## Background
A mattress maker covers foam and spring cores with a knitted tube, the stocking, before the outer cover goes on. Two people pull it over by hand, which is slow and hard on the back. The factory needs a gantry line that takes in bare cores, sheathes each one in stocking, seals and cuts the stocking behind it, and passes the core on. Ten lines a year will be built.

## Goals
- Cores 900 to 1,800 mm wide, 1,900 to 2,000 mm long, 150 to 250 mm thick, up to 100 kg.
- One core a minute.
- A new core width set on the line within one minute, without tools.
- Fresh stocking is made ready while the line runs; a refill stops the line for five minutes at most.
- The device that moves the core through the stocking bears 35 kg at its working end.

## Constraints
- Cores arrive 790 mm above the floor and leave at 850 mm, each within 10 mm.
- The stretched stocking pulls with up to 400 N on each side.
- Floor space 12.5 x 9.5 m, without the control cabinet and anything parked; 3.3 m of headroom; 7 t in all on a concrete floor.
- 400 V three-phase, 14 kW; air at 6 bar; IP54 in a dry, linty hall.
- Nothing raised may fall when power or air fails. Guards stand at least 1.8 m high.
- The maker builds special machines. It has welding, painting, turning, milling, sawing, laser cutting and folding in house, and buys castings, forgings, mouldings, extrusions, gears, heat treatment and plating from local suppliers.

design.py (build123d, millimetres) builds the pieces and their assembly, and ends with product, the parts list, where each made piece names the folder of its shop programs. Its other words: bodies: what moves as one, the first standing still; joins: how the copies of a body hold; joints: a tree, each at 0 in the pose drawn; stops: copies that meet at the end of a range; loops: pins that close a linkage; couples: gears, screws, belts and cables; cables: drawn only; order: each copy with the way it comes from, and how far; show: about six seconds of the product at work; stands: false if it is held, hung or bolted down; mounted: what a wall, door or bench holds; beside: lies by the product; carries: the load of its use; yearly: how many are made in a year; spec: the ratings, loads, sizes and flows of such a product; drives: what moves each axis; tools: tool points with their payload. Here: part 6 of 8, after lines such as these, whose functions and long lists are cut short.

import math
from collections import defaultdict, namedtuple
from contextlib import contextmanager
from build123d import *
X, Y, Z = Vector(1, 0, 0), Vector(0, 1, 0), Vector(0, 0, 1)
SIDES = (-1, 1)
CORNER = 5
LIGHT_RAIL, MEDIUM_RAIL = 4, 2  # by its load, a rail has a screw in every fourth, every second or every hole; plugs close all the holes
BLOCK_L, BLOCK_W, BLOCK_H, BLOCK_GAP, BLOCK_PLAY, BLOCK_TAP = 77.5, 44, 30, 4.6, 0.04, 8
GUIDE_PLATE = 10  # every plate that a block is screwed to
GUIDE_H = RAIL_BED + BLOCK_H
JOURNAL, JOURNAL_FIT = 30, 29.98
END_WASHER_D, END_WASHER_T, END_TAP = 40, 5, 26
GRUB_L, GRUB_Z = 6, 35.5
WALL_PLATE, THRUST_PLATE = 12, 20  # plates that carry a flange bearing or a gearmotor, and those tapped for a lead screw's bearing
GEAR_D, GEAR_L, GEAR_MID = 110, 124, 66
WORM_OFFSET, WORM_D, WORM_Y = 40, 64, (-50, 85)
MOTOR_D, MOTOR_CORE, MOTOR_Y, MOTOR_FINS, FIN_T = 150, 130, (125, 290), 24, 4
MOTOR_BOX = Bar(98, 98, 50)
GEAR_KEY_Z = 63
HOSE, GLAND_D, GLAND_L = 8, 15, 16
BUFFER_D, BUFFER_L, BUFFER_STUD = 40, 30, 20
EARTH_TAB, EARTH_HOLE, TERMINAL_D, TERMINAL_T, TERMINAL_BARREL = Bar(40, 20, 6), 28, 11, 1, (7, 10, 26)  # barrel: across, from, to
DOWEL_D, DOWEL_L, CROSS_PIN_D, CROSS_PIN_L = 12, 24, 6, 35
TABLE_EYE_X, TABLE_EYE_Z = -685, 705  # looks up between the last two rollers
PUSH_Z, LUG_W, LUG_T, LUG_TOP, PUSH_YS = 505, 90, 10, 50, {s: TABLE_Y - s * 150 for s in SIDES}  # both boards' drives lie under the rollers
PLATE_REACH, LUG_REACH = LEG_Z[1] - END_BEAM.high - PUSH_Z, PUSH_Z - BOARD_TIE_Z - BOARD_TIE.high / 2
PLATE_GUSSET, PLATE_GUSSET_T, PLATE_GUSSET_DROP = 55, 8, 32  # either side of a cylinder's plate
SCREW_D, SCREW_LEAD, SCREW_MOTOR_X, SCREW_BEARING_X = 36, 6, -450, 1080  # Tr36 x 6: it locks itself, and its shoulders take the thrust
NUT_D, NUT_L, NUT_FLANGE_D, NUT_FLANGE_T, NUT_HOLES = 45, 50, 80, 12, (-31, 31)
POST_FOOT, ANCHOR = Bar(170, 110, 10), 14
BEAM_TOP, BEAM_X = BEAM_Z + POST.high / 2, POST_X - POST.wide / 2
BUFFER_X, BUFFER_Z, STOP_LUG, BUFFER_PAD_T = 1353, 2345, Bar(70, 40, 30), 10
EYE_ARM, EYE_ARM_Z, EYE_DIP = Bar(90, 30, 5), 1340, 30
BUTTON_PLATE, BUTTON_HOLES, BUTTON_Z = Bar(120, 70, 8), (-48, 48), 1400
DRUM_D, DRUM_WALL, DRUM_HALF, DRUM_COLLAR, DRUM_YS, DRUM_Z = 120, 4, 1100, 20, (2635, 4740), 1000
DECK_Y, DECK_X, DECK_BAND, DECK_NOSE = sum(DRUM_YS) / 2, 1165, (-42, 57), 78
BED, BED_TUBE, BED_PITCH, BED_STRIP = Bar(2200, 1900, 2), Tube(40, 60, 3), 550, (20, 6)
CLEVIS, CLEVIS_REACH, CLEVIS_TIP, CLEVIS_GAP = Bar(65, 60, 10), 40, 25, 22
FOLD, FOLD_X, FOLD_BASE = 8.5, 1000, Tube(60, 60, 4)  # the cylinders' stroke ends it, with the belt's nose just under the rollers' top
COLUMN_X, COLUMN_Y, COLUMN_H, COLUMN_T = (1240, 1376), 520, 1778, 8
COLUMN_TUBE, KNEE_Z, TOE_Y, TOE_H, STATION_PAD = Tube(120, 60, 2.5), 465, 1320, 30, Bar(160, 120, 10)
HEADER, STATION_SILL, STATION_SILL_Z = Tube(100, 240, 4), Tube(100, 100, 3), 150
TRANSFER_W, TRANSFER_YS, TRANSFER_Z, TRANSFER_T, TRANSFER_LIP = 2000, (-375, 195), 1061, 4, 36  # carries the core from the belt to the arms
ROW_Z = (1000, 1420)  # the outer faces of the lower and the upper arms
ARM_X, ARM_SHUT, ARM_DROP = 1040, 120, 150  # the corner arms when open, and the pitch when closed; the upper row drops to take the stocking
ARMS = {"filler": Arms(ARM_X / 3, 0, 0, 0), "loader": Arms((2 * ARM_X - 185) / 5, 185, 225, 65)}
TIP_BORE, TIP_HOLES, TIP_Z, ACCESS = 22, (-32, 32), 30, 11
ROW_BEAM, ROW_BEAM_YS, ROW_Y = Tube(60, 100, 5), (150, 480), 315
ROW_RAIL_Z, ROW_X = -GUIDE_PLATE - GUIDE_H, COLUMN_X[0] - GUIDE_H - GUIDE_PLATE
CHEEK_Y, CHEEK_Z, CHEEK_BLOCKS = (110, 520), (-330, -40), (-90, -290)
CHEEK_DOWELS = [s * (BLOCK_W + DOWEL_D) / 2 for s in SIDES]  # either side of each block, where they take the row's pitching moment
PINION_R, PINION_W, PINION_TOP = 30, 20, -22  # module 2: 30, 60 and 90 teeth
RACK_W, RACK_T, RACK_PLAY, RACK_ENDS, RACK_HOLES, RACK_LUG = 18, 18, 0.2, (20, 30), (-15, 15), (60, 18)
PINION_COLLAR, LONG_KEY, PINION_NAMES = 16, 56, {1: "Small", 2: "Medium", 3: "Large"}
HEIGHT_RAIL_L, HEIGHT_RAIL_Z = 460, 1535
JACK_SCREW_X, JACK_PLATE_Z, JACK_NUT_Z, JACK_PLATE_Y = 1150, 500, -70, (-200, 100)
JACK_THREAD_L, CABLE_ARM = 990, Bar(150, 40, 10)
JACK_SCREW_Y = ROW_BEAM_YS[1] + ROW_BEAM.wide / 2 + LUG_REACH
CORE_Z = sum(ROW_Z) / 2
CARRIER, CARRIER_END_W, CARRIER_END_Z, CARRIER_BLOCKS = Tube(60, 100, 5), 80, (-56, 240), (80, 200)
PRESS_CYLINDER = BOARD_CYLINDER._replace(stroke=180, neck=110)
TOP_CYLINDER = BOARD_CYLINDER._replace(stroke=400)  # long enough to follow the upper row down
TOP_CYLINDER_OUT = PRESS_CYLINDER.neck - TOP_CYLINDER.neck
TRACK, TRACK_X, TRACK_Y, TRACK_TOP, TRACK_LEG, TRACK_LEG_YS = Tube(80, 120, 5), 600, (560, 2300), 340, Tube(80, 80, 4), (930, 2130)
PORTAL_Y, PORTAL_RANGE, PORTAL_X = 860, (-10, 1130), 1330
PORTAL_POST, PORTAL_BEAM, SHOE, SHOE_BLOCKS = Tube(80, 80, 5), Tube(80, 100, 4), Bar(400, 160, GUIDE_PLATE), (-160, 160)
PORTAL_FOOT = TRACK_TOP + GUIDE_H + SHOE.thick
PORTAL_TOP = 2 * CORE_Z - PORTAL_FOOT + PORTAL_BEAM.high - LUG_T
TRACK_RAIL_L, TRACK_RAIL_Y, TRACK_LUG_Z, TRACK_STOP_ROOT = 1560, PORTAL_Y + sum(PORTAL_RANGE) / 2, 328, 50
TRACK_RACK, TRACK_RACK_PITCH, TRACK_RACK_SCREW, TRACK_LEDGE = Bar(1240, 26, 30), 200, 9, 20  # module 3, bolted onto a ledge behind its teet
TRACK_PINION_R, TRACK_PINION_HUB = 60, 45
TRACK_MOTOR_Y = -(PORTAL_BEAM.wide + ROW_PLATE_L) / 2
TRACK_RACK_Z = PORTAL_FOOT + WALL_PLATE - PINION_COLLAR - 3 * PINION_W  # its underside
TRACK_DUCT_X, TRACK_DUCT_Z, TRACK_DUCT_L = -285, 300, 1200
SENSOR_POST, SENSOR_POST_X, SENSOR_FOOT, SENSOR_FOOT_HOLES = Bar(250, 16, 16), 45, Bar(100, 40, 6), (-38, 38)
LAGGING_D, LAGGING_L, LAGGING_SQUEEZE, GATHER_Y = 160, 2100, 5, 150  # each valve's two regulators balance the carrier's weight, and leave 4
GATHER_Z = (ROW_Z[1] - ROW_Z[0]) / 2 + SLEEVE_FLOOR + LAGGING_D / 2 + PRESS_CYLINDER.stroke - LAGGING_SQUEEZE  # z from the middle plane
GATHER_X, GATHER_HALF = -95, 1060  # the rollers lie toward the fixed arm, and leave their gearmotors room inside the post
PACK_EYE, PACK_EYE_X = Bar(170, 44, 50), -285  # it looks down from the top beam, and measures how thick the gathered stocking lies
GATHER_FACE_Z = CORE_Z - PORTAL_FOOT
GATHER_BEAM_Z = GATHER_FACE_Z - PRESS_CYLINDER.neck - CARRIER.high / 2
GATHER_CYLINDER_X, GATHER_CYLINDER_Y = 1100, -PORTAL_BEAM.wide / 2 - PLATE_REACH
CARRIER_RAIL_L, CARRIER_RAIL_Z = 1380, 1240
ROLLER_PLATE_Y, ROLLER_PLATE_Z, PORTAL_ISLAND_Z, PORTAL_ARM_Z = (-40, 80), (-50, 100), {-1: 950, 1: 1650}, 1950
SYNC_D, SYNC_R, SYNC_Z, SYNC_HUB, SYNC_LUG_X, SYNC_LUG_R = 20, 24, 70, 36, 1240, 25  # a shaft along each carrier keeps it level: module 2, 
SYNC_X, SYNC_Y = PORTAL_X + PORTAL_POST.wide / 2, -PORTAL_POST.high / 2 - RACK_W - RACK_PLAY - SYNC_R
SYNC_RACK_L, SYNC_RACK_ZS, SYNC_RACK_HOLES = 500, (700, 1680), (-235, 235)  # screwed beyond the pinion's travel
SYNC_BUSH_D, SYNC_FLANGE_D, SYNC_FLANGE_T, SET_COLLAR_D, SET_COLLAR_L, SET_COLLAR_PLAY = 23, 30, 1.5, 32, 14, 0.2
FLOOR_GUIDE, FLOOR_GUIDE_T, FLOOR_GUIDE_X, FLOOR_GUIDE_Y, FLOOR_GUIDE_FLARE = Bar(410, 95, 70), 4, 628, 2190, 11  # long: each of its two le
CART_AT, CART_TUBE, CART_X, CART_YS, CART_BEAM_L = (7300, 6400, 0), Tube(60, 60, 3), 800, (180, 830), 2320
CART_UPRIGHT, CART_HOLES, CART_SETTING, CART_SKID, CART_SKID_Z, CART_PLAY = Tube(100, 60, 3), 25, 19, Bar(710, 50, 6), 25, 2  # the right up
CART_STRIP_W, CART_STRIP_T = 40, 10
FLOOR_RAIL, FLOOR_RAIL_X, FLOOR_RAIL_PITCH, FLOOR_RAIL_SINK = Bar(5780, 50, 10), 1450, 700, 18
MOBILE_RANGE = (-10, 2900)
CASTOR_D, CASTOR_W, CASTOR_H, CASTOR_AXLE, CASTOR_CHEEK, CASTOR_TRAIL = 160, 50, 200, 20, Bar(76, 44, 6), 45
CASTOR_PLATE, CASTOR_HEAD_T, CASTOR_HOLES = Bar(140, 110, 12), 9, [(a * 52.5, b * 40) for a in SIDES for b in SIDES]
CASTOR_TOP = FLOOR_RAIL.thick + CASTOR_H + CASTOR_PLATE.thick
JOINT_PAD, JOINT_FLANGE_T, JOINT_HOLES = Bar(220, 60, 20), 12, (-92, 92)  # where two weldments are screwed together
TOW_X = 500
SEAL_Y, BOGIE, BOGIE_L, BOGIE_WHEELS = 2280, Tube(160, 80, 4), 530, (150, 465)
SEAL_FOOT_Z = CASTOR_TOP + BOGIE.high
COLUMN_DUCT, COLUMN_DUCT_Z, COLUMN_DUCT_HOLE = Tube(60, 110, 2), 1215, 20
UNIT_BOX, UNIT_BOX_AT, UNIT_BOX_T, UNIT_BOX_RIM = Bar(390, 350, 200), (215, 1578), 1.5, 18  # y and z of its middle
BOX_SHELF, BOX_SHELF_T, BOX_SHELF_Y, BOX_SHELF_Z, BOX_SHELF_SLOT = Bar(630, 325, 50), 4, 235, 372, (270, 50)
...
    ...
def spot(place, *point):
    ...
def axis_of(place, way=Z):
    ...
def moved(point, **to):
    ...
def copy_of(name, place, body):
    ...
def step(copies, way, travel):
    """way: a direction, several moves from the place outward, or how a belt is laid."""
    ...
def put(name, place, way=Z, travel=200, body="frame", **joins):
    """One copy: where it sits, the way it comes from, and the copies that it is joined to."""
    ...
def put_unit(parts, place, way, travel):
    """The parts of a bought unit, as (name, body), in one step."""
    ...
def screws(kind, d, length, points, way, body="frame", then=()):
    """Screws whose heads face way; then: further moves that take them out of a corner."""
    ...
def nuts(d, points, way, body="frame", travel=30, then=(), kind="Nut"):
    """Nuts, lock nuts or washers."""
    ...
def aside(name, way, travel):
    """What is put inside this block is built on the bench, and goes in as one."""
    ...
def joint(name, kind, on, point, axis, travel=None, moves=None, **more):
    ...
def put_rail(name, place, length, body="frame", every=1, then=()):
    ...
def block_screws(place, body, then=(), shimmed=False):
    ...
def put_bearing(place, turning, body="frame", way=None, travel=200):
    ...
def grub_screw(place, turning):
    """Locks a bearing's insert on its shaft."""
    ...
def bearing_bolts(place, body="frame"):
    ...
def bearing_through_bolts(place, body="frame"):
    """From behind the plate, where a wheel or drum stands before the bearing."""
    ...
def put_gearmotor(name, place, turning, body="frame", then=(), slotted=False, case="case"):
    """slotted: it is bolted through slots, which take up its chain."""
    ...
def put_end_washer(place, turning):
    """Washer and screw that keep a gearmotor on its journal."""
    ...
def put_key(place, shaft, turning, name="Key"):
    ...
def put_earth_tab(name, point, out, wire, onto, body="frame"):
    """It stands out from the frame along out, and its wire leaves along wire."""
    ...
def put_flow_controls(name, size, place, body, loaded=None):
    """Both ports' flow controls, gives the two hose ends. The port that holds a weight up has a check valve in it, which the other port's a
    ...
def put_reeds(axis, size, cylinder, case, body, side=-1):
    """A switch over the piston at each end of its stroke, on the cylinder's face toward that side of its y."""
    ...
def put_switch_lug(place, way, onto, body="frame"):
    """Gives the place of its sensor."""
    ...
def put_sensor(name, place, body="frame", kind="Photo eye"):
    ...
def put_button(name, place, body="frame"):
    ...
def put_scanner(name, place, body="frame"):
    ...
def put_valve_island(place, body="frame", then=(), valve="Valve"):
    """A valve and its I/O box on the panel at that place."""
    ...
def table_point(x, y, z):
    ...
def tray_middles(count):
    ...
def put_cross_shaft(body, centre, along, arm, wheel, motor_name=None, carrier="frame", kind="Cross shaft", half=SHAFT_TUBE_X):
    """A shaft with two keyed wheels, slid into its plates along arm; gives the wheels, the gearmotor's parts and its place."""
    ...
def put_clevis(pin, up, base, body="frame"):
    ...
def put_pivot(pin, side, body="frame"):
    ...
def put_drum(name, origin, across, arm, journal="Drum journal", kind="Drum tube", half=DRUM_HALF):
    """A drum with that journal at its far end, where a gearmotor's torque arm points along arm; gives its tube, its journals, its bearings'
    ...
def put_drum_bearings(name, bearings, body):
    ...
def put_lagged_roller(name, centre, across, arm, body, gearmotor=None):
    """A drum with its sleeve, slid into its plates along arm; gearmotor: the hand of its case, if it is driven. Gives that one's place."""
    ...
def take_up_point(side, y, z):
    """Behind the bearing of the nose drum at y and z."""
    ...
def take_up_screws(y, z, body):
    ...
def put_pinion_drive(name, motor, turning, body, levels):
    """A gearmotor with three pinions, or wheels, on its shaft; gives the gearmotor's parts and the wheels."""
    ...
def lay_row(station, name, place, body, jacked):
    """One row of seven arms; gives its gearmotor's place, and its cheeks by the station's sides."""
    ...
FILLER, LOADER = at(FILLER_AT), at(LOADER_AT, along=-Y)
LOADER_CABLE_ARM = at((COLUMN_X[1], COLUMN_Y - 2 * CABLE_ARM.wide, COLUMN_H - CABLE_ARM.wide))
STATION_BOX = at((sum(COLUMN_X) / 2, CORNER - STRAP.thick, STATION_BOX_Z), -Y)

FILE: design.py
def put_columns(base, kind, beams, foot, body="frame"):
    """Two box columns with beams between them, as (name, y, z); gives the inner plates, the beams, the tubes and the outer plates."""
    across = axis_of(base, X)
    inner = {-1: put(f"{kind} inner", base * Pos(-COLUMN_X[0] - COLUMN_T / 2, 0, 0), body=body)}
    beams = [put(name, base * Pos(0, y, z), across, body=body, weld=inner[-1]) for name, y, z in beams]
    inner[1] = put(f"{kind} inner", base * Pos(COLUMN_X[0] + COLUMN_T / 2, 0, 0), across, body=body, weld=beams)
    tubes, outer, ends = {}, {}, (COLUMN_TUBE.high / 2 + CORNER, COLUMN_Y - COLUMN_TUBE.high / 2 - CORNER)
    for s in SIDES:
        tubes[s] = [put(f"{kind} tube", base * Pos(s * sum(COLUMN_X) / 2, y, foot), s * across, body=body, weld=inner[s]) for y in ends]
        outer[s] = put(f"{kind} outer", base * Pos(s * (COLUMN_X[1] - COLUMN_T / 2), 0, 0), s * across, body=body, weld=tubes[s])
    return inner, beams, tubes, outer


def sills(z):
    return [("Station sill", y, z) for y in (STATION_SILL.wide / 2, COLUMN_Y - STATION_SILL.wide / 2)]


def lay_station(name, base, more=()):
    """more: the beam under a transfer plate. Gives the places of its four gearmotors."""
    across, out, dropped = axis_of(base, X), axis_of(base, Y), ARMS[name].dropped
    top = ROW_Z[1] - dropped
    jacks = {s: base * Pos(s * JACK_SCREW_X, JACK_SCREW_Y, JACK_PLATE_Z) for s in SIDES}
    walls = {s: lambda z, s=s: base * at((s * COLUMN_X[0], ROW_Y, z), -s * X, Z) for s in SIDES}
    with aside(f"{name} frame", Z, 100):
        inner, beams, tubes, outer = put_columns(base, "Column", [*more, ("Station header", HEADER.wide / 2, COLUMN_H - HEADER.high / 2), *sills(STATION_SILL_Z)], STATION_PAD.thick)
        for s in SIDES:
            heel = put("Station pad", base * at((s * sum(COLUMN_X) / 2, 0, 0), along=-X), -Z, weld=[inner[s], outer[s]])
            MOUNTED.extend([heel, put("Station pad", base * Pos(s * (COLUMN_X[1] - COLUMN_T / 2), TOE_Y, 0), -Z, weld=outer[s])])
        put("Box strap", base * STATION_BOX, -out, weld=tubes[1][0])
        put_earth_tab(name, spot(base, COLUMN_X[1] - EARTH_TAB.wide, -STATION_PAD.wide / 4, STATION_PAD.thick), Z, -across, heel)
        if more:
            put("Transfer plate", base * at((0, 0, TRANSFER_Z), along=Y), Z, weld=beams[0])
        else:
            put("Cable arm", base * LOADER_CABLE_ARM, across, weld=outer[1])
        for s in SIDES:
            put("Jack plate", jacks[s], -s * across, weld=inner[s])
            for z in CHEEK_BLOCKS:
                put("Fixed pad", walls[s](ROW_Z[0] + z), -s * across, weld=inner[s])
    motors, upper = [], f"{name} height"
    turnings, bearings = {-1: f"{name} left jack", 1: f"{name} right jack"}, {s: jacks[s] * at((0, 0, THRUST_PLATE), Z, Y) for s in SIDES}
    for s in SIDES:
        put_bearing(bearings[s], turnings[s])
        bearing_bolts(bearings[s])
        put_rail("Height rail", walls[s](HEIGHT_RAIL_Z), HEIGHT_RAIL_L)
        for z in CHEEK_BLOCKS:
            put("Guide block", walls[s](top - z), Z, 400 + dropped, upper)
    for word, body, z, up in (("lower", "frame", ROW_Z[0], Z), ("upper", upper, top, -Z)):
        with aside(f"{name} {word} row", out, 700):
            motor, cheeks = lay_row(name, f"{name} {word}", base * at((0, 0, z), up, X * up.Z), body, body == upper)
        motors.append(motor)
        for s in SIDES:
            for seat in [walls[s](z + up.Z * block_z) for block_z in CHEEK_BLOCKS]:
                if body != upper:
                    put("Pad shim", seat, out, 400)
                block_screws(seat, body, shimmed=body != upper)
                for y in CHEEK_DOWELS:
                    put("Dowel", seat * Pos(0, y, GUIDE_H + GUIDE_PLATE - DOWEL_L), -s * across, 30, body, press=cheeks[s])
    joint(upper, "slide", "frame", spot(base, 0, ROW_Y, top), Z, (dropped - ARM_DROP, dropped))
    for s, turning in turnings.items():
        motor = jacks[s] * at((0, 0, 0), -Z, -s * Y)
        seat = jacks[s] * Pos(0, 0, top - JACK_NUT_Z - JACK_PLATE_Z - LUG_T / 2) * Rot(180, 0, 0)
        nut = put("Jack nut", seat, -Z, 60, upper)
        screws("Cap screw", 8, 20, [spot(seat, x, 0, NUT_FLANGE_T) for x in NUT_HOLES], -Z, upper)
        screw = put("Jack screw", motor, Z, JACK_THREAD_L + 300, turning)
        grub_screw(bearings[s], turning)
        put_key(motor * Pos(0, 0, GEAR_KEY_Z), screw, turning)
        parts = put_gearmotor("Jack gearmotor", motor, turning, then=[-150 * Z, 900 * out])
        joint(turning, "hinge", "frame", motor.position, Z)
        COUPLES.append({"follows": turning, "drive": upper, "ratio": -360 / SCREW_LEAD, "between": [screw, nut], "unit": True})
        motors.append(motor)
    DRIVES.append({"joint": upper, "by": parts, "rated": 3600, "peak": 5400, "speed": 9})  # both jacks, kept in step and limited in thrust by their inverters; one is named
    return motors


def carrier_blocks(place, wall_x):
    return [place * at((s * wall_x, 0, z), -s * X, Z) for s in SIDES for z in CARRIER_BLOCKS]


def put_cylinder_plate(cylinder, toward, beam, body):
    return put("Board cylinder plate", at(cylinder.position, toward, -axis_of(cylinder)), -toward, 60, body, weld=beam)


def put_rod_lug(cylinder, toward, beam, body, name="Rod lug", neck=PRESS_CYLINDER.neck):
    put(name, at(spot(cylinder, 0, 0, neck + LUG_T / 2), -toward, axis_of(cylinder)), -toward, 60, body, weld=beam)


def put_press_cylinder(place, case, rod, aside_way, loaded, name="Press cylinder", size=PRESS_CYLINDER, neck=PRESS_CYLINDER.neck):
    """A cylinder whose rod reaches as far as its lug; gives its parts and its hose ends."""
    way = axis_of(place)
    parts = [copy_of(f"{name} body", place, case), copy_of(f"{name} rod", place * Pos(0, 0, neck - size.neck - size.stroke), rod)]
    step(parts, [-150 * way, 300 * aside_way], 0)
    screws("Cap screw", 8, 20, [spot(place, p) for p in cylinder_screws(PRESS_CYLINDER, LUG_T)], way, case, [20 * way, 300 * aside_way])
    return parts, put_flow_controls("Flow control", size, place, case, loaded)


def put_rod_nuts(cylinders, body, along=30, then=(), neck=PRESS_CYLINDER.neck):
    for place in cylinders:
        put("Rod nut", place * Pos(0, 0, neck + LUG_T), [along * axis_of(place), *then] if then else axis_of(place), along, body)


def press_joint(name, on, point, way, parts, travel=(0, PRESS_CYLINDER.stroke), **more):
    joint(name, "slide", on, point, way, travel, **more)
    STOPS.extend({"joint": name, "at": end, "between": parts} for end in travel)
    DRIVES.append({"joint": name, "by": parts, "rated": 2340, "peak": 3360, "speed": 200})  # two cylinders; one is named


def lay_track():
    """Gives the rack and the buffers."""
    across, out = axis_of(LOADER, X), axis_of(LOADER, Y)
    ends = [PORTAL_Y + end + s * (SHOE.long / 2 + BUFFER_L) for s, end in zip(SIDES, PORTAL_RANGE)]
    with aside("track", [50 * Z, 2200 * out], 0):
        tubes = {-1: put("Track tube", LOADER * Pos(-TRACK_X, 0, TRACK_TOP))}
        cross, rear_legs = put("Track cross tube", LOADER * Pos(0, TRACK_Y[1] - TRACK.wide / 2, TRACK_TOP - TRACK.high / 2), weld=tubes[-1]), []
        tubes[1] = put("Track tube", LOADER * Pos(TRACK_X, 0, TRACK_TOP), across, weld=cross)
        for s, tube in tubes.items():
            for y in TRACK_LEG_YS:
                leg = put("Track leg", LOADER * Pos(s * TRACK_X, y, POST_FOOT.thick), -Z, weld=tube)
                MOUNTED.append(put("Post foot", LOADER * at((s * TRACK_X, y, 0), along=s * Y), -Z, weld=leg))
                rear_legs += [leg] * (y == TRACK_LEG_YS[0])
            for e, y in zip(SIDES, ends):
                put("Track stop", LOADER * at((s * (TRACK_X + (TRACK.wide + STOP_LUG.wide) / 2), y + e * STOP_LUG.thick / 2, TRACK_LUG_Z), X, Z), s * across, weld=tube)
        put("Track cross tube", LOADER * Pos(0, TRACK_LEG_YS[0], STATION_SILL_Z), out, weld=rear_legs)
        seat = LOADER * Pos(TRACK.wide / 2 - TRACK_X, TRACK_RAIL_Y + TRACK_MOTOR_Y, TRACK_RACK_Z)
        put("Rack ledge", seat, across, 100, weld=tubes[-1])
        put("Track duct", LOADER * Pos(TRACK_DUCT_X, TRACK_Y[1] - TRACK.wide, TRACK_DUCT_Z), weld=cross)
    for s in SIDES:
        put_rail("Track rail", LOADER * at((s * TRACK_X, TRACK_RAIL_Y, TRACK_TOP), along=Y), TRACK_RAIL_L, every=LIGHT_RAIL)
        for y in SHOE_BLOCKS:
            put("Guide block", LOADER * at((s * TRACK_X, PORTAL_Y + y, TRACK_TOP), along=Y), out, TRACK_Y[1] - PORTAL_Y - y, "portal")
        start = Vector(s * FLOOR_GUIDE_X, FLOOR_GUIDE_Y, FLOOR_GUIDE_T)
        with aside(f"floor guide {len(PLACES['Floor guide']) + 1}", out, 300):
            MOUNTED.append(put("Floor guide foot", LOADER * at(start - Z * FLOOR_GUIDE_T / 2, s * Z, Y)))
            put("Floor guide", LOADER * at(start + Z * FLOOR_GUIDE.thick / 2, -s * X, Y), weld=MOUNTED[-1])
    rack = put("Track rack", seat, Z, 100)
    screws("Cap screw", 6, 45, [spot(seat, x, y, TRACK_RACK.thick) for x, y, _ in track_rack_screws()], Z)
    lug = (TRACK_X + (TRACK.wide + STOP_LUG.wide) / 2, TRACK_LUG_Z + BEAM_X - BUFFER_X)
    return rack, [[put("Buffer", LOADER * at((s * lug[0], y, lug[1]), -e * Y), -e * out, 40) for s in SIDES] for e, y in zip(SIDES, ends)]


PORTAL = LOADER * Pos(0, PORTAL_Y, 0)
PACK_EYE_PLACE = PORTAL * at((PACK_EYE_X, PORTAL_BEAM.wide / 2 + BUTTON_PLATE.thick, PORTAL_TOP - PORTAL_BEAM.high / 2), Y, Z)
PORTAL_ISLANDS = {v: PORTAL * at((PORTAL_X + PORTAL_POST.wide, 0, z), X, Z) for v, z in PORTAL_ISLAND_Z.items()}


def put_sync_shaft(body, carrier, level):
    """With its collars, pinions and racks; level: -1 below the arms, 1 above."""
    across, out, centre = axis_of(PORTAL, X), axis_of(PORTAL, Y), PORTAL * Pos(0, SYNC_Y, CORE_Z + level * (GATHER_BEAM_Z - SYNC_Z))
    shaft = put("Sync shaft", centre, across, 2 * SYNC_X + 100, body)
    for s in SIDES:
        collar = centre * at((s * (SYNC_LUG_X + LUG_T / 2 + SYNC_FLANGE_T + SET_COLLAR_PLAY + SET_COLLAR_L / 2), 0, 0), s * X, -Y)
        put("Set collar", collar, s * across, 200, body)
        screws("Set screw", 6, GRUB_L, [spot(collar, SYNC_D / 2 + GRUB_L, 0, 0)], -out, body)
        wheel = centre * at((s * SYNC_X, 0, 0), s * X, -Y)
        pinion = put("Sync pinion", wheel, s * across, 60, body)
        put("Cross pin", wheel * at((-CROSS_PIN_L / 2, 0, PINION_W), X), -out, 50, body, press=[shaft, pinion])
        back = PORTAL * at((s * SYNC_X, -PORTAL_POST.high / 2, SYNC_RACK_ZS[level > 0]), -Y, Z)
        rack = put("Sync rack", back, -s * across, 60, "portal")
        screws("Cap screw", 6, 25, [spot(back, x, 0, RACK_W) for x in SYNC_RACK_HOLES], -out, "portal")
    joint(body, "hinge", carrier, centre.position, across)
    COUPLES.append({"follows": body, "drive": carrier, "ratio": level * math.degrees(1 / SYNC_R), "between": [pinion, rack], "unit": True})


def lay_portal(rack, buffers):
    """Gives the places of its three gearmotors, and the hose ends of each carrier's cylinders."""
    body, across, out, levels = "portal", axis_of(PORTAL, X), axis_of(PORTAL, Y), {-1: "lower", 1: "upper"}
    cylinders = {v: [PORTAL * at((s * GATHER_CYLINDER_X, GATHER_CYLINDER_Y, CORE_Z + v * GATHER_FACE_Z), -v * Z, -v * Y) for s in SIDES] for v in levels}
    motors, hoses = [PORTAL * at((TRACK.wide / 2 - TRACK_X + TRACK_RACK.wide + RACK_PLAY + TRACK_PINION_R, TRACK_MOTOR_Y, PORTAL_FOOT + WALL_PLATE), Z, -Y)], {}
    with aside(body, [60 * Z, 1800 * out], 0):
        posts = {-1: put("Portal post", PORTAL * Pos(-PORTAL_X - PORTAL_POST.wide / 2, 0, 0), body=body)}
        beams = {v: put("Portal beam", PORTAL * Pos(0, 0, z - v * PORTAL_BEAM.high / 2), across, body=body, weld=posts[-1]) for v, z in zip(levels, (PORTAL_FOOT, PORTAL_TOP))}
        posts[1] = put("Portal post", PORTAL * at((PORTAL_X + PORTAL_POST.wide / 2, 0, 0), along=-X), across, body=body, weld=beams.values())
        shoes = [put("Portal shoe", PORTAL * Pos(s * TRACK_X, 0, PORTAL_FOOT), -Z, body=body, weld=beams[-1]) for s in SIDES]
        put("Row motor plate", motors[0], body=body, weld=beams[-1])
        for s, shoe in zip(SIDES, shoes):
            for e in SIDES:
                put("Shoe gusset", PORTAL * at((s * TRACK_X, e * PORTAL_BEAM.wide / 2, PORTAL_FOOT), along=e * X), body=body, weld=[shoe, beams[-1]])
        put("Button plate", PACK_EYE_PLACE, out, body=body, weld=beams[1])
        put("Cable arm", PORTAL * Pos(PORTAL_X + PORTAL_POST.wide, 0, PORTAL_ARM_Z), across, body=body, weld=posts[1])
        for v in levels:
            put("Valve panel", PORTAL_ISLANDS[v], across, body=body, weld=posts[1])
            for cylinder in cylinders[v]:
                put_cylinder_plate(cylinder, out, beams[v], body)
        pushers = {v: [put_press_cylinder(place, body, f"{word} carrier", -out, int(v < 0), *("Top cylinder", TOP_CYLINDER) * (v > 0)) for place in cylinders[v]] for v, word in levels.items()}
        for v, word in levels.items():
            put_reeds(f"{word} carrier", TOP_CYLINDER if v > 0 else PRESS_CYLINDER, cylinders[v][1], pushers[v][1][0][0], body)
    for s in SIDES:
        for y in SHOE_BLOCKS:
            block_screws(PORTAL * at((s * TRACK_X, y, TRACK_TOP), along=Y), body)
    parts, (pinion,) = put_pinion_drive("Track gearmotor", motors[0], "track pinion", body, [("Track pinion", 3 * PINION_W)])
    put("Pack eye", PACK_EYE_PLACE, out, 60, body)
    screws("Cap screw", 5, 10, [spot(PACK_EYE_PLACE, 0, y, BOX_LUG) for y in BUTTON_HOLES], out, body)
    for island in PORTAL_ISLANDS.values():
        put_valve_island(island, body)
    for s in SIDES:
        put_rail("Carrier rail", PORTAL * at((s * PORTAL_X, 0, CARRIER_RAIL_Z), -s * X, Z), CARRIER_RAIL_L, body, MEDIUM_RAIL)
    joint(body, "slide", "frame", spot(PORTAL, 0, 0, TRACK_TOP), out, PORTAL_RANGE)
    joint("track pinion", "hinge", body, motors[0].position, Z)
    COUPLES.append({"follows": "track pinion", "drive": body, "ratio": math.degrees(1 / TRACK_PINION_R), "between": [pinion, rack], "unit": True})
    STOPS.extend({"joint": body, "at": end, "between": [shoes[0], pair[0]]} for end, pair in zip(PORTAL_RANGE, buffers))
    DRIVES.append({"joint": body, "by": parts, "rated": 1000, "peak": 1600, "speed": 220})
    for v, word in levels.items():
        carrier, roller = f"{word} carrier", f"{word} roller"
        place, centre = PORTAL * at((0, 0, CORE_Z + v * GATHER_BEAM_Z), -v * Z), spot(PORTAL, GATHER_X, GATHER_Y, CORE_Z + v * GATHER_Z)
        for block_place in sorted(carrier_blocks(place, PORTAL_X), key=lambda block: block.position.Z):
            put("Guide block", block_place, [(CARRIER_RAIL_Z + (CARRIER_RAIL_L + BLOCK_L) / 2 + 1 - block_place.position.Z) * Z, 200 * out], body=carrier)
        with aside(carrier, [-40 * v * Z, 1700 * out], 0):
            beam = put("Roller beam", place, body=carrier)
            for s in SIDES:
                put("Carrier end", place * Pos(s * (PORTAL_X - GUIDE_H - GUIDE_PLATE / 2), 0, 0), s * across, body=carrier, weld=beam)
                put("Roller plate", at(centre + s * (GATHER_HALF + DECK_X - DRUM_HALF + WALL_PLATE / 2) * across, v * Z, v * across), out, body=carrier, weld=beam)
            for cylinder in cylinders[v]:
                put_rod_lug(cylinder, out, beam, carrier, "Carrier lug")
            upright = PORTAL * at((0, 0, CORE_Z + v * GATHER_BEAM_Z), -v * Z, -v * X)
            for x in (-SYNC_LUG_X, 0, SYNC_LUG_X):
                lug, way = put("Sync lug", upright * Pos(x, 0, 0), -out, 100, carrier, weld=beam), X * math.copysign(1, x)
                put("Sync bush", upright * at(Vector(x, SYNC_Y, SYNC_Z) + way * LUG_T / 2, way), axis_of(upright, way), 20, carrier, press=lug)
            motors.append(put_lagged_roller(roller, centre, across, v * Z, carrier, "case" if v < 0 else "left case"))
        for block_place in carrier_blocks(place, PORTAL_X):
            block_screws(block_place, carrier, [-100 * out])
        put_rod_nuts(cylinders[v], carrier)
        more = {"travel": (-TOP_CYLINDER_OUT, TOP_CYLINDER.stroke - TOP_CYLINDER_OUT), "after": {"loader height": ARMS["loader"].dropped - ARM_DROP}} if v > 0 else {}
        press_joint(carrier, body, centre, -v * Z, pushers[v][0][0], **more)
        joint(roller, "hinge", carrier, centre, -v * across)
        put_sync_shaft(f"{word} sync shaft", carrier, v)
        hoses[v] = pushers[v][0][1] + pushers[v][1][1]
    foot = LOADER * Pos(SENSOR_POST_X, TRACK_Y[1] - TRACK.wide / 2, TRACK_TOP)
    with aside("sensor post", Z, 40):
        plate = put("Sensor foot", foot)
        post = put("Sensor post", foot * Pos(0, 0, SENSOR_FOOT.thick), weld=plate)
        put_sensor("loader", put_switch_lug(foot * at((-SENSOR_POST.wide / 2, 0, SENSOR_FOOT.thick + SENSOR_POST.long + EYE_ARM.thick), -Z), Z, post))
    screws("Cap screw", 6, 12, [spot(foot, x, 0, SENSOR_FOOT.thick) for x in SENSOR_FOOT_HOLES], Z)
    return motors, hoses


def put_castor_plate(floor, onto, body):
    put("Castor plate", floor * Pos(0, 0, CASTOR_H), -Z, body=body, weld=onto)


def put_castor(floor, body, wheel, kind="Castor"):
    """Gives its wheel."""
    parts = put_unit([(f"{kind} fork", body), (f"{kind} wheel", wheel)], floor, -Z, 60)
    for s in SIDES:
        screws("Cap screw", 10, 20, [spot(floor, x, y, CASTOR_H - CASTOR_HEAD_T) for x, y in CASTOR_HOLES if s * y > 0], -Z, body, [60 * s * axis_of(floor, Y), -200 * Z])
    return parts[1]


def put_rail_castor(floor, rail):
    name = f"castor {len(PLACES['Castor wheel']) + 1}"
    wheel = put_castor(floor, MOBILE, name)
    joint(name, "hinge", MOBILE, spot(floor, 0, 0, CASTOR_D / 2), Y)
    COUPLES.append({"follows": name, "drive": MOBILE, "between": [wheel, rail], "friction": True})
    return wheel


def lay_cart():
    """Gives its copies."""
    cart, level, first = at(CART_AT), cart_top() - CART_TUBE.high / 2, len(BODIES["frame"])
    with aside("cart", Y, 300):
        beam = put("Cart beam", cart * Pos(0, CART_YS[1], level))
        put("Cart strip", cart * Pos(0, CART_YS[1], cart_top() + CART_STRIP_T), weld=beam)
        runners = {s: put("Cart runner", cart * at((s * CART_X, (sum(CART_YS) - CART_TUBE.wide) / 2, level), along=Y), weld=beam) for s in SIDES}
        tie = put("Cart tie", cart * Pos(0, CART_YS[0], level), weld=runners.values())
        floors = [(s, cart * at((s * CART_X, y, 0), along=Y)) for s in SIDES for y in (CART_YS[0] + CART_TUBE.wide, CART_YS[1] - 2 * CART_TUBE.wide)]
        for s, floor in floors:
            put_castor_plate(floor, runners[s], "frame")
        for s in SIDES:
            put("Cart skid", cart * Pos(s * (FLOOR_GUIDE_X + CART_PLAY + (FLOOR_GUIDE_T + CART_SKID.thick) / 2), sum(CART_YS) / 2, 0), -Z, weld=[beam, tie])
        for _, floor in floors:
            put_castor(floor, "frame", "frame", "Swivel castor")
        for holes in (0, CART_SETTING):
            x = holes * JOINT_HOLES[1] - ARM_X
            foot = cart * Pos(x, CART_YS[1], cart_top() + CART_STRIP_T)
            with aside(f"cart fork {len(PLACES['Cart upright']) + 1}", Z, 100):
                flange = put("Joint flange", foot)
                upright = put("Cart upright", foot * Pos(0, 0, JOINT_FLANGE_T), weld=flange)
                for z, up in ((ROW_Z[0], Z), (ROW_Z[1] - ARM_DROP, -Z)):
                    place = cart * at((x, 0, z), up, X * up.Z)
                    put("Prong tip", place, -Y, weld=put("Prong", place, -Y, weld=upright))
                    put("Pilot pin", place * at((0, 0, TIP_Z), -Y), -Y, 30)
            screws("Cap screw", 10, 20, [spot(foot, a, 0, JOINT_FLANGE_T) for a in JOINT_HOLES], Z)
    return BODIES["frame"][first:]


SEAL = FILLER * Pos(0, SEAL_Y, 0)
SEAL_ISLANDS = {-1: SEAL * at((0, SEAL_BEAM_Y, CORE_Z - JAW_FACE_Z - STATION_SILL.high / 2), -Z, X), 1: SEAL * at((0, SEAL_BEAM_Y + STATION_SILL.wide / 2, CORE_Z + JAW_FACE_Z + STATION_SILL.high / 2 - 2 * CORNER), Y, X)}
SEAL_FRONTS = {s: lambda z, s=s: SEAL * at((s * (COLUMN_X[0] + 2 * COLUMN_T + BUTTON_PLATE.wide / 2 - 2), CORNER - BUTTON_PLATE.thick, z), -Y) for s in SIDES}
SEAL_BOX_PLACE = SEAL * at((-COLUMN_X[1], COLUMN_Y / 2, SEAL_BOX_Z), -X, -Y)
UNIT_BOX_PLACE = SEAL * at((-COLUMN_X[1], *UNIT_BOX_AT), -X, -Y)


def lay_floor_rails():
    """With the energy chain's trays. Gives the rails by their y, and the buffers by their sides."""
    rails = {y: put("Floor rail", at((FLOOR_RAIL_X, y, 0))) for y in [*[SEAL.position.Y + y for y in BOGIE_WHEELS], *WHEEL_YS]}
    MOUNTED.extend(rails.values())
    buffers = {}
    for s, end, x, d in zip(SIDES, MOBILE_RANGE, (OUT_X, AXLE_X), (CASTOR_D, WHEEL_TREAD_D)):
        foot = table_point(end + s * (x + d / 2 + BUFFER_L), WHEEL_YS[1], FLOOR_RAIL.thick)
        put("Rail end", at(foot, along=s * X), weld=rails[WHEEL_YS[1]])
        buffers[s] = put("Buffer", at(foot + Z * d / 2, -s * X), -s * X, 60)
    MOUNTED.extend(put("Floor tray", at((CHAIN_TRAY_X + x, MOBILE_CHAIN_Y, 0), along=-Y)) for x in tray_middles(CHAIN_TRAYS))
    MOUNTED.append(put("Mobile chain strand", at((mobile_chain_anchor(), MOBILE_CHAIN_Y, TRAY_T), along=Y)))
    joint(MOBILE, "slide", "frame", table_point(0, WHEEL_YS[1], FLOOR_RAIL.thick / 2), X, MOBILE_RANGE, lifts_off=True)
    return rails, buffers


def tow_place(side):
    """Of a pad on the sealing portal's rear sill."""
    return at(table_point(side * TOW_X, SEAL.position.Y + COLUMN_Y, CHASSIS_TOP - JOINT_PAD.wide / 2), Y)

def lay_sealing_portal(rails):
    """Gives the hose ends of each jaw's cylinders."""
    body, levels, hoses = MOBILE, {-1: "lower jaw", 1: "upper jaw"}, {}
    cylinders = {v: [SEAL * at((s * SEAL_CYLINDER_X, JAW_CYLINDER_Y, CORE_Z + v * JAW_FACE_Z), -v * Z, -s * X) for s in SIDES] for v in levels}
    floors = {s: [SEAL * Pos(s * sum(COLUMN_X) / 2, y, FLOOR_RAIL.thick) for y in BOGIE_WHEELS] for s in SIDES}
    with aside("sealing frame", Z, 100):
        ties = [("Station sill", SEAL_BEAM_Y, CORE_Z + v * JAW_FACE_Z) for v in levels] + [("Transfer tube", y, CARRY_Z - FOLD_BASE.high / 2) for y in REST_YS]
        inners, beams, tubes, outers = put_columns(SEAL, "Seal column", [*ties, sills(COLUMN_H - STATION_SILL.high / 2)[1], *sills(SEAL_FOOT_Z + STATION_SILL.high / 2)], SEAL_FOOT_Z, body)
        put("Column duct", SEAL * Pos(-COLUMN_X[1] - COLUMN_DUCT.wide / 2, COLUMN_Y / 2, COLUMN_DUCT_Z), -X, body=body, weld=outers[-1])
        put("Box shelf", SEAL * Pos(-COLUMN_X[1], BOX_SHELF_Y, BOX_SHELF_Z), -X, body=body, weld=outers[-1])
        for s in SIDES:
            bogie = put("Bogie beam", SEAL * Pos(s * sum(COLUMN_X) / 2, COLUMN_Y / 2, SEAL_FOOT_Z - BOGIE.high / 2), -Z, body=body, weld=[inners[s], outers[s]])
            for floor in floors[s]:
                put_castor_plate(floor, bogie, body)
            for z in (SEAL_SCANNER_Z, SEAL_BUTTON_Z):
                put("Button plate", SEAL_FRONTS[s](z), -Y, body=body, weld=tubes[s][0])
            put("Joint pad", tow_place(s), Y, body=body, weld=beams[-1])
            if s < 0:
                put_earth_tab("sealing portal", spot(SEAL, -(sum(COLUMN_X) + BOGIE.wide) / 2, EARTH_TAB.wide, SEAL_FOOT_Z - BOGIE.high / 2), -X, Y, bogie, body)
        eye = put_switch_lug(SEAL * at((TABLE_EYE_X, REST_YS[1] + FOLD_BASE.wide / 2, CARRY_Z - FOLD_BASE.high / 2), -Z, Y), Y, beams[3], body)
        for v, beam in zip(levels, beams):
            put("Valve panel", SEAL_ISLANDS[v], axis_of(SEAL_ISLANDS[v]), body=body, weld=beam)
            for place in cylinders[v]:
                plate = put_cylinder_plate(place, -Y, beam, body)
                for e in SIDES:
                    put("Cylinder gusset", at(place.position + Vector(e * (LUG_W + PLATE_GUSSET_T) / 2, -PLATE_REACH), along=Y), e * X, 60, body, weld=[plate, beam])
        for floor in floors[-1] + floors[1]:
            put_rail_castor(floor, rails[floor.position.Y])
    put_sensor("jaws", eye, body)
    for s in SIDES:
        put_rail("Jaw rail", SEAL * at((s * COLUMN_X[0], ROW_Y, CORE_Z), -s * X, Z), JAW_RAIL_L, body, LIGHT_RAIL, [-100 * s * X, 1300 * Z])
    for v, jaw in levels.items():
        place = SEAL * at((0, ROW_Y, CORE_Z + v * JAW_Z), v * Z)
        for block_place in carrier_blocks(place, COLUMN_X[0]):
            put("Guide block", block_place, v * Z, 280, jaw)
        pushers = [put_press_cylinder(cylinder, body, jaw, Y / 3, 0 if v > 0 else None, "Jaw cylinder", JAW_CYLINDER, JAW_CYLINDER.neck) for cylinder in cylinders[v]]
        put_reeds(jaw, JAW_CYLINDER, cylinders[v][0], pushers[0][0][0], body, -v)
        with aside(jaw, [(-40 if v > 0 else 350) * Z, 600 * Y], 0):
            beam = put("Jaw beam", place, body=jaw)
            for s, cylinder in zip(SIDES, cylinders[v]):
                put("Carrier end", place * Pos(s * (ROW_X + GUIDE_PLATE / 2), 0, 0), s * X, body=jaw, weld=beam)
                put_rod_lug(cylinder, Y, beam, jaw, neck=JAW_CYLINDER.neck)
            foot = place * Pos(0, 0, -CARRIER.high / 2)
            bar = put("Seal bar" if v > 0 else "Counter bar", foot, -v * Z, 100, jaw)
            if v < 0:
                put("Counter pad", foot, Z, 100, jaw, glue=bar)
            screws("Cap screw", 5, 16, [spot(foot, x, y, -SEAL_FOOT[1]) for x, y in seal_bar_screws()], -v * Z, jaw)
            for s in SIDES * (v > 0):
                web = place * at((0, s * CARRIER.wide / 2, 0), along=s * X)
                put("Safety edge", web, s * Y, 40, jaw)
                screws("Cap screw", 5, 10, [spot(web, x, EDGE_WEB, EDGE_SCREW_Z) for x in edge_screws()], s * Y, jaw)
        for block_place in carrier_blocks(place, COLUMN_X[0]):
            block_screws(block_place, jaw)
        put_rod_nuts(cylinders[v], jaw, 140, [600 * Y], JAW_CYLINDER.neck)
        hoses[v] = pushers[0][1] + pushers[1][1]
        put_valve_island(SEAL_ISLANDS[v], body, valve="Jaw valve")
        press_joint(jaw, body, place.position, -v * Z, pushers[0][0])
    return hoses


MOBILE_CHAIN_END = Vector(MOBILE_CHAIN_X, MOBILE_CHAIN_Y, mobile_chain_top())
TILT_PIVOTS = {s: table_point(s * OUT_X, WHEEL_YS[1], TILT_Z) for s in SIDES}
TILT_TOPS, TILT_FEET = [{s: table_point(s * TILT_X, y, z) for s in SIDES} for y, z in ((TILT_PIN_Y, TILT_Z), (TILT_FOOT_Y, TILT_FOOT_Z))]
TILT_ISLAND = at(table_point(TILT_ISLAND_X, CHASSIS_CROSS_YS[0], CHASSIS_TOP))
NIP_ISLAND = at(table_point(NIP_ISLAND_X, TILT_PIN_Y, CRADLE_FOOT), -Z, -X)


def lay_chassis(rails, buffers):
    """Gives its gearmotor's place, and the buffers that the cradle lies on."""
    body, centre, rests = MOBILE, table_point(AXLE_X, sum(WHEEL_YS) / 2, AXLE_Z), []
    floors = [at(table_point(-OUT_X, y, FLOOR_RAIL.thick)) for y in WHEEL_YS]
    button = at(table_point(OUT_X + FOLD_BASE.wide / 2 + BUTTON_PLATE.thick, WHEEL_YS[1], CHASSIS_TOP + BUTTON_PLATE.long / 2 + 2 * CORNER), X)
    with aside("chassis", Z, 400):
        sides = {-1: put("Chassis tube", at(table_point(-OUT_X, sum(CHASSIS_YS) / 2, CHASSIS_Z)), body=body)}
        crosses = [put("Outfeed cross tube", at(table_point(0, y, CHASSIS_Z)), body=body, weld=sides[-1]) for y in CHASSIS_CROSS_YS]
        sides[1] = put("Chassis tube", at(table_point(OUT_X, sum(CHASSIS_YS) / 2, CHASSIS_Z)), X, body=body, weld=crosses)
        put("Chassis duct", at(table_point(-OUT_X - (OUT_TUBE.wide + CHASSIS_DUCT.wide) / 2, sum(CHASSIS_DUCT_YS) / 2, CHASSIS_Z)), -X, body=body, weld=sides[-1])
        put("Chain arm", at(MOBILE_CHAIN_END), -Z, body=body, weld=crosses[1])
        put("Valve panel", TILT_ISLAND, body=body, weld=crosses[0])
        for e, floor, cross in zip(SIDES, floors, crosses):
            put_castor_plate(floor, put("Wheel leg", at(moved(floor.position, z=CASTOR_TOP)), -Z, body=body, weld=sides[-1]), body)
            put("Wheel plate", at(moved(centre, y=CHASSIS_CROSS_YS[e > 0] + e * (OUT_TUBE.wide + WALL_PLATE) / 2)), -Z, body=body, weld=cross)
        pads = {s: at(table_point(s * GUIDE_ROLLER_X, WHEEL_YS[1], GUIDE_PAD_Z), along=s * X) for s in SIDES}
        for s, side in sides.items():
            rest = table_point(s * OUT_X, TILT_REST_Y, CRADLE_FOOT - BUFFER_L)
            put("Rest cap", at(rest), body=body, weld=put("Rest post", at(moved(rest, z=CHASSIS_TOP)), body=body, weld=side))
            rests.append(put("Buffer", at(rest), Z, 60, body))
            post = put("Pivot post", at(moved(TILT_PIVOTS[s], z=CHASSIS_TOP)), body=body, weld=side)
            put_clevis(TILT_PIVOTS[s], Z, put("Fold leg cap", at(TILT_PIVOTS[s] - CLEVIS_REACH * Z), body=body, weld=post), body)
            for e in SIDES:
                put("Tilt bracket", at(TILT_FEET[s] + e * X * (CLEVIS_GAP + CLEVIS.thick) / 2), -Z, body=body, weld=crosses[0])
            flange = tow_place(s) * Pos(0, 0, JOINT_PAD.thick)
            put("Joint flange", flange, -Y, body=body, weld=put("Tow tube", at(spot(flange, 0, 0, JOINT_FLANGE_T + tow_length() / 2), along=Y), body=body, weld=crosses[0]))
            put("Guide pad", pads[s], -Z, body=body, weld=put("Guide arm", at(table_point(s * GUIDE_ARM_X, WHEEL_YS[1], 0)), -Z, body=body, weld=crosses[1]))
        put("Button plate", button, X, body=body, weld=post)
        for pad in pads.values():
            for e in SIDES:
                place, roller = pad * Pos(0, e * GUIDE_ROLLER_Y, 0), f"guide roller {len(PLACES['Guide roller ring']) + 1}"
                put_unit([("Guide roller stud", body), ("Guide roller ring", roller)], place, -Z, 60)
                put("Rod nut", place * Pos(0, 0, GUIDE_PAD.thick), Z, 40, body)
                joint(roller, "hinge", body, place.position, Z)
        put_button("outfeed", button, body)
        put_valve_island(TILT_ISLAND, body)
        castors = [put_rail_castor(floor, rails[y]) for floor, y in zip(floors, WHEEL_YS)]
        wheels, parts, motor = put_cross_shaft("drive axle", centre, -Y, Z, "Wheel", "Axle gearmotor", body, "Axle tube", AXLE_HALF)
    for s in SIDES:
        screws("Cap screw", 10, 30, [spot(tow_place(s), x, 0, JOINT_PAD.thick + JOINT_FLANGE_T) for x in JOINT_HOLES], Y, body)
    put("Mobile chain loop", at(MOBILE_CHAIN_END, along=Y), -X, 1200, body)
    screws("Cap screw", 6, 16, [MOBILE_CHAIN_END + Vector(0, y, CHAIN_ARM.thick) for y in CHAIN_ARM_HOLES], Z, body)
    COUPLES.append({"follows": "drive axle", "drive": body, "between": [wheels[-1], rails[WHEEL_YS[1]]], "friction": True})
    STOPS.extend({"joint": body, "at": end, "between": [wheel, buffers[s]]} for s, end, wheel in zip(SIDES, MOBILE_RANGE, (castors[1], wheels[-1])))
    DRIVES.append({"joint": body, "by": parts, "rated": 480, "peak": 770, "speed": 460})
    return motor, rests


def put_cradle(body):
    tubes = {-1: put("Cradle tube", at(table_point(-OUT_X, sum(CRADLE_YS) / 2, CRADLE_Z), -Z, -X), body=body)}
    crosses = [put("Outfeed cross tube", at(table_point(0, y - e * CRADLE_CROSS, CRADLE_Z)), body=body, weld=tubes[-1]) for e, y in zip(SIDES, OUT_DRUM_YS)]
    tubes[1] = put("Cradle tube", at(table_point(OUT_X, sum(CRADLE_YS) / 2, CRADLE_Z)), X, body=body, weld=crosses)
    keels = {}
    for s, tube in tubes.items():
        hangers = [put("Keel hanger", at(table_point(s * (OUT_INNER - LINK_T / 2), y - e * KEEL_HANGER_W / 2, (CRADLE_Z + KEEL_Z) / 2)), -Z, body=body, weld=tube) for e, y in zip(SIDES, KEEL_YS)]
        keels[s] = put("Keel tube", at(table_point(s * KEEL_X, sum(KEEL_YS) / 2, KEEL_Z), -s * Z, -s * X), -Z, body=body, weld=hangers)
        put("Deck eye", at(TILT_PIVOTS[s], -Z), -Z, body=body, weld=tube)
        put_clevis(TILT_TOPS[s], -Z, crosses[0], body)
        put("Joint pad", at(table_point(s * OUT_X, NIP_Y, CRADLE_TOP), along=Y), body=body, weld=tube)
        for y in COVER_POSTS:
            put("Cover post", at(moved(spot(cover_place(s), 0, y, 0), z=CRADLE_TOP), along=s * X), body=body, weld=tube)
    for y in KEEL_CROSS_YS:
        put("Keel cross tube", at(table_point(0, y, KEEL_Z)), -Z, body=body, weld=keels.values())
    put("Keel motor plate", at(table_point(-OUT_MOTOR_X, *OUT_MOTOR_AT)), X, body=body, weld=keels[-1])
    put("Tension lug", at(table_point(-OUT_MOTOR_X, *TENSION_AT)), X, body=body, weld=keels[-1])
    put("Valve panel", NIP_ISLAND, -Z, body=body, weld=crosses[0])
    sides = {s: put("Outfeed side", at(table_point(s * (DECK_X + WALL_PLATE / 2), OUT_DECK_Y, OUT_DRUM_Z)), body=body, weld=crosses) for s in SIDES}
    top, strips = table_point(0, OUT_DECK_Y, OUT_DRUM_Z + DRUM_D / 2), {}
    for y in row(2 * OUT_BED_L, OUT_BED_PITCH):
        seat = top + Vector(0, y, -BED.thick - BED_STRIP[1])
        strips[y] = put("Bed strip", at(seat), body=body, weld=put("Bed tube", at(seat - Z * BED_TUBE.high / 2), body=body, weld=sides.values()))
    for s in SIDES:
        put("Outfeed bed", at(top + s * Y * OUT_BED_L / 2), body=body, weld=[strip for y, strip in strips.items() if s * y >= 0])
        put("Take-up lug", at(take_up_point(s, OUT_DRUM_YS[0], OUT_DRUM_Z), along=-s * X), body=body, weld=sides[s])
    return tubes[-1], put_switch_lug(at(table_point(-DECK_X - CORNER, OUT_DRUM_YS[1] + DECK_NOSE - EYE_ARM.wide, OUT_DRUM_Z + DECK_BAND[1]), -X, Z), Z, sides[-1], body)


def cover_place(side):
    return at(table_point(side * (OUT_X + OUT_TUBE.wide / 2 - COVER_POST.thick), COVER_Y, OUT_DRUM_Z + DRUM_D / 2), along=side * X)


def put_keel_links(body):
    for s in SIDES:
        for y, lean in LINKS:
            upper, lower = table_point(s * OUT_INNER, y, CRADLE_Z), table_point(s * OUT_INNER, y + lean * LINK_LEAN, KEEL_Z)
            put("Keel link", at((upper + lower) / 2, -s * X, upper - lower), -Z, 250, body)
            for face, wall, way in ((upper, OUT_TUBE.wall, s * X), (lower - s * X * LINK_T, KEEL.wall, -s * X)):
                screws("Cap screw", 10, 30, [face + way * wall], way, body, then=[way * OUT_TUBE.wide])
                nuts(10, [face - way * LINK_T], -way, body)


def put_outfeed_belt(body):
    """Drums, belt and drive; gives the gearmotor's place."""
    drive, names, drums = "outfeed belt", ("outfeed nose drum", "outfeed rear drum"), []
    hub = at(table_point(-OUT_PULLEY_X, OUT_DRUM_YS[1], OUT_DRUM_Z), -X, Z)
    for name, y, journal in zip(names, OUT_DRUM_YS, ("Drum journal", "Pulley journal")):
        with aside(name, Z, 200):
            tube, journals, bearings, _ = put_drum(name, table_point(0, y, OUT_DRUM_Z), -X, Z, journal)
            put_drum_bearings(name, bearings, body)
        for place in bearings:
            bearing_through_bolts(place, body)
        drums.append(tube)
        joint(name, "hinge", body, table_point(0, y, OUT_DRUM_Z), -X)
    take_up_screws(OUT_DRUM_YS[0], OUT_DRUM_Z, body)
    put_key(hub * Pos(0, 0, 1.5 * PINION_W), journals[1], names[1])
    driven = put("Outfeed pulley", hub * Pos(0, 0, OUT_BELT_X - OUT_PULLEY_X), [-62 * X, 200 * Z], body=names[1])
    screws("Set screw", 6, GRUB_L, [spot(hub, 0, JOURNAL_FIT / 2 + GRUB_L, OUT_PULLEY_GRUB_Z)], axis_of(hub, Y), names[1])
    motor, stud = at(table_point(-OUT_MOTOR_X, *OUT_MOTOR_AT), X, -Z), at(table_point(-OUT_MOTOR_X - WALL_PLATE, *TENSION_AT), -X)
    pulley = put("Outfeed pulley", at(table_point(-OUT_BELT_X, *OUT_MOTOR_AT), -X, -Z), [-130 * Y, 200 * X], body=drive)
    with aside("outfeed shaft", X, 250):
        shaft = put("Pinion shaft", motor, body=drive)
        put_key(motor * Pos(0, 0, GEAR_KEY_Z), shaft, drive)
        put_key(motor * Pos(0, 0, -PINION_COLLAR - 1.5 * PINION_W), shaft, drive, "Long key")
    end = motor * at((0, 0, -PINION_COLLAR - 3 * PINION_W), -Z)
    put("End washer", end, -X, 80, drive)
    screws("Bolt", 10, 25, [spot(end, 0, 0, END_WASHER_T)], -X, drive)
    parts = put_gearmotor("Belt gearmotor", motor, drive, body, case="left case")
    put_end_washer(motor, drive)
    _, roller = put_unit([("Tension stud", body), ("Tension roller", "tension roller")], stud, [80 * Z, 300 * X, -400 * Z], 0)
    nuts(12, [spot(stud, 0, 0, -WALL_PLATE)], X, body, 20, [-200 * Z])
    toothed = put("Drum drive belt", at(table_point(-OUT_BELT_X, *OUT_MOTOR_AT), X), "wound", body=body)
    belt = put("Outfeed belt", at(table_point(0, OUT_DECK_Y, OUT_DRUM_Z), X), "wound", body=body)
    joint(drive, "hinge", body, motor.position, -X)
    joint("tension roller", "hinge", body, stud.position, -X)
    COUPLES.append({"follows": names[1], "drive": drive, "between": [driven, pulley], "belt": toothed})
    COUPLES.append({"follows": "tension roller", "drive": drive, "between": [roller, pulley], "belt": toothed})
    COUPLES.append({"follows": names[0], "drive": names[1], "between": drums, "belt": belt})
    DRIVES.append({"joint": drive, "by": parts, "rated": 80, "peak": 130, "speed": 420})
    return motor


def lay_outfeed_deck(rests):
    """Gives the place of the belt's gearmotor, and the hose ends of the cylinders."""
    body, way, hoses = "tilt", Z.rotate(Axis.X, TILT_LEAN), []
    joint(body, "hinge", MOBILE, table_point(0, WHEEL_YS[1], TILT_Z), -X, (0, TILT))
    with aside("cradle", Z, 600):
        tube, eye = put_cradle(body)
        put_keel_links(body)
        motor = put_outfeed_belt(body)
        for s in SIDES:
            put("Deck cover", cover_place(s), s * X, body=body)
            screws("Button screw", 6, 12, [moved(spot(cover_place(s), COVER_T, y, 0), z=COVER_SCREW_Z) for y in COVER_POSTS], s * X, body)
        put_sensor("outfeed", eye, body)
        put_valve_island(NIP_ISLAND, body)
    for s, name in zip(SIDES, ("left tilt cylinder", "right tilt cylinder")):
        put_pivot(TILT_PIVOTS[s], s, MOBILE)
        rod, place = name.replace("cylinder", "rod"), at(TILT_FEET[s] + way * (TILT_EYES[0] + TILT_CYLINDER.body + TILT_CYLINDER.stroke), way, X.cross(way))
        parts = [copy_of("Tilt cylinder body", place, name), copy_of("Tilt cylinder rod", place * Pos(0, 0, TILT_SPARE - TILT_CYLINDER.stroke), rod)]
        step(parts, axis_of(place, X), 100)
        put_pivot(TILT_FEET[s], s, MOBILE)
        put_pivot(TILT_TOPS[s], -s, body)
        hoses += put_flow_controls("Flow control", TILT_CYLINDER, place, name, 1)
        joint(name, "hinge", MOBILE, TILT_FEET[s], X, (-8, 2))
        joint(rod, "slide", name, TILT_FEET[s], way, (-TILT_SPARE, TILT_CYLINDER.stroke - TILT_SPARE))
        LOOPS.append({"between": [rod, body], "at": list(TILT_TOPS[s]), "axis": list(X)})
    put_reeds(body, TILT_CYLINDER, place, parts[0], name)
    STOPS.append({"joint": body, "at": 0, "between": [tube, rests[0]]})
    DRIVES.append({"joint": body, "by": parts, "rated": 8100, "peak": 11600, "speed": 4})  # both cylinders; one is named
    return motor, hoses


def lay_nip_frame():
    """Gives the hose ends of its cylinders."""
    body, carrier, place = "tilt", "nip", at(table_point(0, NIP_Y, NIP_BEAM_Z), -Z)
    feet = {s: at(table_point(s * OUT_X, NIP_Y, NIP_FOOT - JOINT_FLANGE_T), along=Y) for s in SIDES}
    cylinders = [at(table_point(s * NIP_CYLINDER_X, NIP_CYLINDER_Y, NIP_FACE_Z), -Z, X) for s in SIDES]
    centre = spot(place, 0, 0, NIP_DROP)
    with aside("nip frame", Z, 300):
        head = put("Nip head", at(table_point(0, NIP_CYLINDER_Y + PLATE_REACH + NIP_HEAD.wide / 2, NIP_TOP - NIP_HEAD.high / 2)), body=body)
        for s, cylinder in zip(SIDES, cylinders):
            put("Joint flange", feet[s], -Z, body=body, weld=put("Nip post", at(table_point(s * OUT_X, NIP_Y, NIP_FOOT), along=-s * X), s * X, body=body, weld=head))
            put_cylinder_plate(cylinder, Y, head, body)
        for s in SIDES:
            put_rail("Nip rail", at(table_point(s * OUT_INNER, NIP_Y, NIP_RAIL_Z), -s * X, Z), NIP_RAIL_L, body, MEDIUM_RAIL, [-100 * s * X, 300 * Y])
        for block_place in carrier_blocks(place, OUT_INNER):
            put("Guide block", block_place, [(NIP_RAIL_Z - (NIP_RAIL_L + BLOCK_L) / 2 - 1 - block_place.position.Z) * Z, 100 * axis_of(block_place)], body=carrier)
        pushers = [put_press_cylinder(cylinder, body, carrier, -Y, 0, "Nip cylinder", NIP_CYLINDER) for cylinder in cylinders]
        put_reeds(carrier, NIP_CYLINDER, cylinders[1], pushers[1][0][0], body, 1)
        with aside("nip carrier", [-40 * Z, 400 * Y], 0):
            beam = put("Nip beam", place, body=carrier)
            for s, cylinder in zip(SIDES, cylinders):
                put("Carrier end", place * Pos(s * (OUT_INNER - GUIDE_H - GUIDE_PLATE / 2), 0, 0), s * X, body=carrier, weld=beam)
                put("Nip plate", at(centre + s * X * (GATHER_HALF + DECK_X - DRUM_HALF + WALL_PLATE / 2)), -Z, body=carrier, weld=beam)
                put_rod_lug(cylinder, Y, beam, carrier)
            put_lagged_roller("nip roller", centre, X, Z, carrier)
        for block_place in carrier_blocks(place, OUT_INNER):
            block_screws(block_place, carrier, [100 * Y])
        put_rod_nuts(cylinders, carrier)
    for foot in feet.values():
        screws("Cap screw", 10, 30, [spot(foot, x, 0, JOINT_FLANGE_T) for x in JOINT_HOLES], Z, body)
    press_joint(carrier, body, centre, -Z, pushers[0][0], (0, NIP_CYLINDER.stroke))
    joint("nip roller", "hinge", carrier, centre, X)
    return pushers[0][1] + pushers[1][1]


def lay_fence():
    for name, (first, out, pitches, end) in FENCE_RUNS.items():
        run, posts = at((*first, 0), along=out), [-sum(pitches[:k]) for k in range(len(pitches) + 1)]
        MOUNTED.extend(put("Fence end post" if end and y == 0 else "Fence post", run * Pos(0, y, 0)) for y in posts)
        for y, pitch in zip(posts, pitches):
            panel = run * Pos(0, y - pitch / 2, 0)
            put("Fence panel" if pitch == FENCE_PITCH else "Short fence panel", panel, Z, FENCE_H)
            screws("Button screw", 6, 12, [spot(panel, -FENCE_LUG.thick, e * (pitch / 2 - FENCE_SCREW), z) for e in SIDES for z in FENCE_LUG_ZS], -out)
        if end:
            put_button(name, run * at((FENCE_POST.wide / 2, FENCE_POST.high / 2, BUTTON_Z), Y, -X))
            put_scanner(name, run * at((FENCE_POST.wide / 2, FENCE_POST.high / 2, SCANNER_Z), Y, -X))


def lay_trays():
    MOUNTED.extend(put("Floor tray", at((CROSS_TRAY_X + x, CROSS_TRAY_Y, 0), along=-Y)) for x in tray_middles(2))
    MOUNTED.extend(put("Floor tray", at((TRAY_X, TRAY_Y + y, 0))) for y in tray_middles(TRAYS))
    MOUNTED.append(put("Floor duct", at((*FLOOR_DUCT_AT, FLOOR_DUCT.high / 2))))
    for middle in [RAISED_TRAY_Y + y for y in tray_middles(RAISED_TRAYS)]:
        feet = [Vector(TRAY_X, middle + y, 0) for y in tray_screws()]
        MOUNTED.extend(put("Tray stand", at(foot)) for foot in feet)
        put("Floor tray", at((TRAY_X, middle, STAND.long)))
        screws("Button screw", 8, 20, [foot + (STAND.long + TRAY_T) * Z for foot in feet], Z)
        nuts(8, [foot + (STAND.long - STAND_T) * Z for foot in feet], -Z)
    put("Tray ramp", ramp_place(), Z, 400)
    for s in SIDES:
        screws("Button screw", 6, 12, [p + s * X * (TRAY.wide / 2 + TRAY_T) for p in ramp_screws()], s * X)
        nuts(6, [p + s * X * (TRAY.wide / 2 - TRAY_T) for p in ramp_screws()], -s * X, travel=15, then=[100 * Z])


def cable(d, *way, finish="black rubber"):
    """way: a body's name, then the corners that it carries, and so on; each corner gets a bend of up to six diameters."""
    corners, body = [], "frame"
    for item in way:
        if isinstance(item, str):
            body = item
        elif not corners or (Vector(item) - corners[-1][1]).length > 1:
            corners.append((body, Vector(item)))
    runs = [b - a for (_, a), (_, b) in zip(corners, corners[1:])]
    through = [(corners[0][0], corners[0][1] - PLUGGED * runs[0].normalized(), runs[0])]
    for (body, corner), before, after in zip(corners[1:], runs, runs[1:]):
        bend = min(6 * d, 0.48 * before.length, 0.48 * after.length)
        through += [(body, corner - before.normalized() * bend, before), (body, corner + after.normalized() * bend, after)]
    through.append((corners[-1][0], corners[-1][1] + PLUGGED * runs[-1].normalized(), runs[-1]))
    CABLES.append({"d": d, "finish": finish, "through": [[body, [round(v, 1) for v in p], [round(v, 3) for v in run.normalized()]] for body, p, run in through]})


def lead_out(place, point, way, length):
    """Where a cable leaves a fitting, and the corner after its first straight."""
    return [spot(place, point), spot(place, Vector(point) + way * length)]


def gland(box, side, k, length=70, size=BOX):
    return lead_out(box, (box_glands(size)[k], side * (size.long / 2 + GLAND_L), size.thick / 2), side * Y, length)


def motor_lead(motor, length=70, hand=1):
    return lead_out(motor, (MOTOR_CORE / 2 - WORM_OFFSET + MOTOR_BOX.thick + GLAND_L, hand * sum(MOTOR_Y) / 2, GEAR_MID), X, length)[::-1]
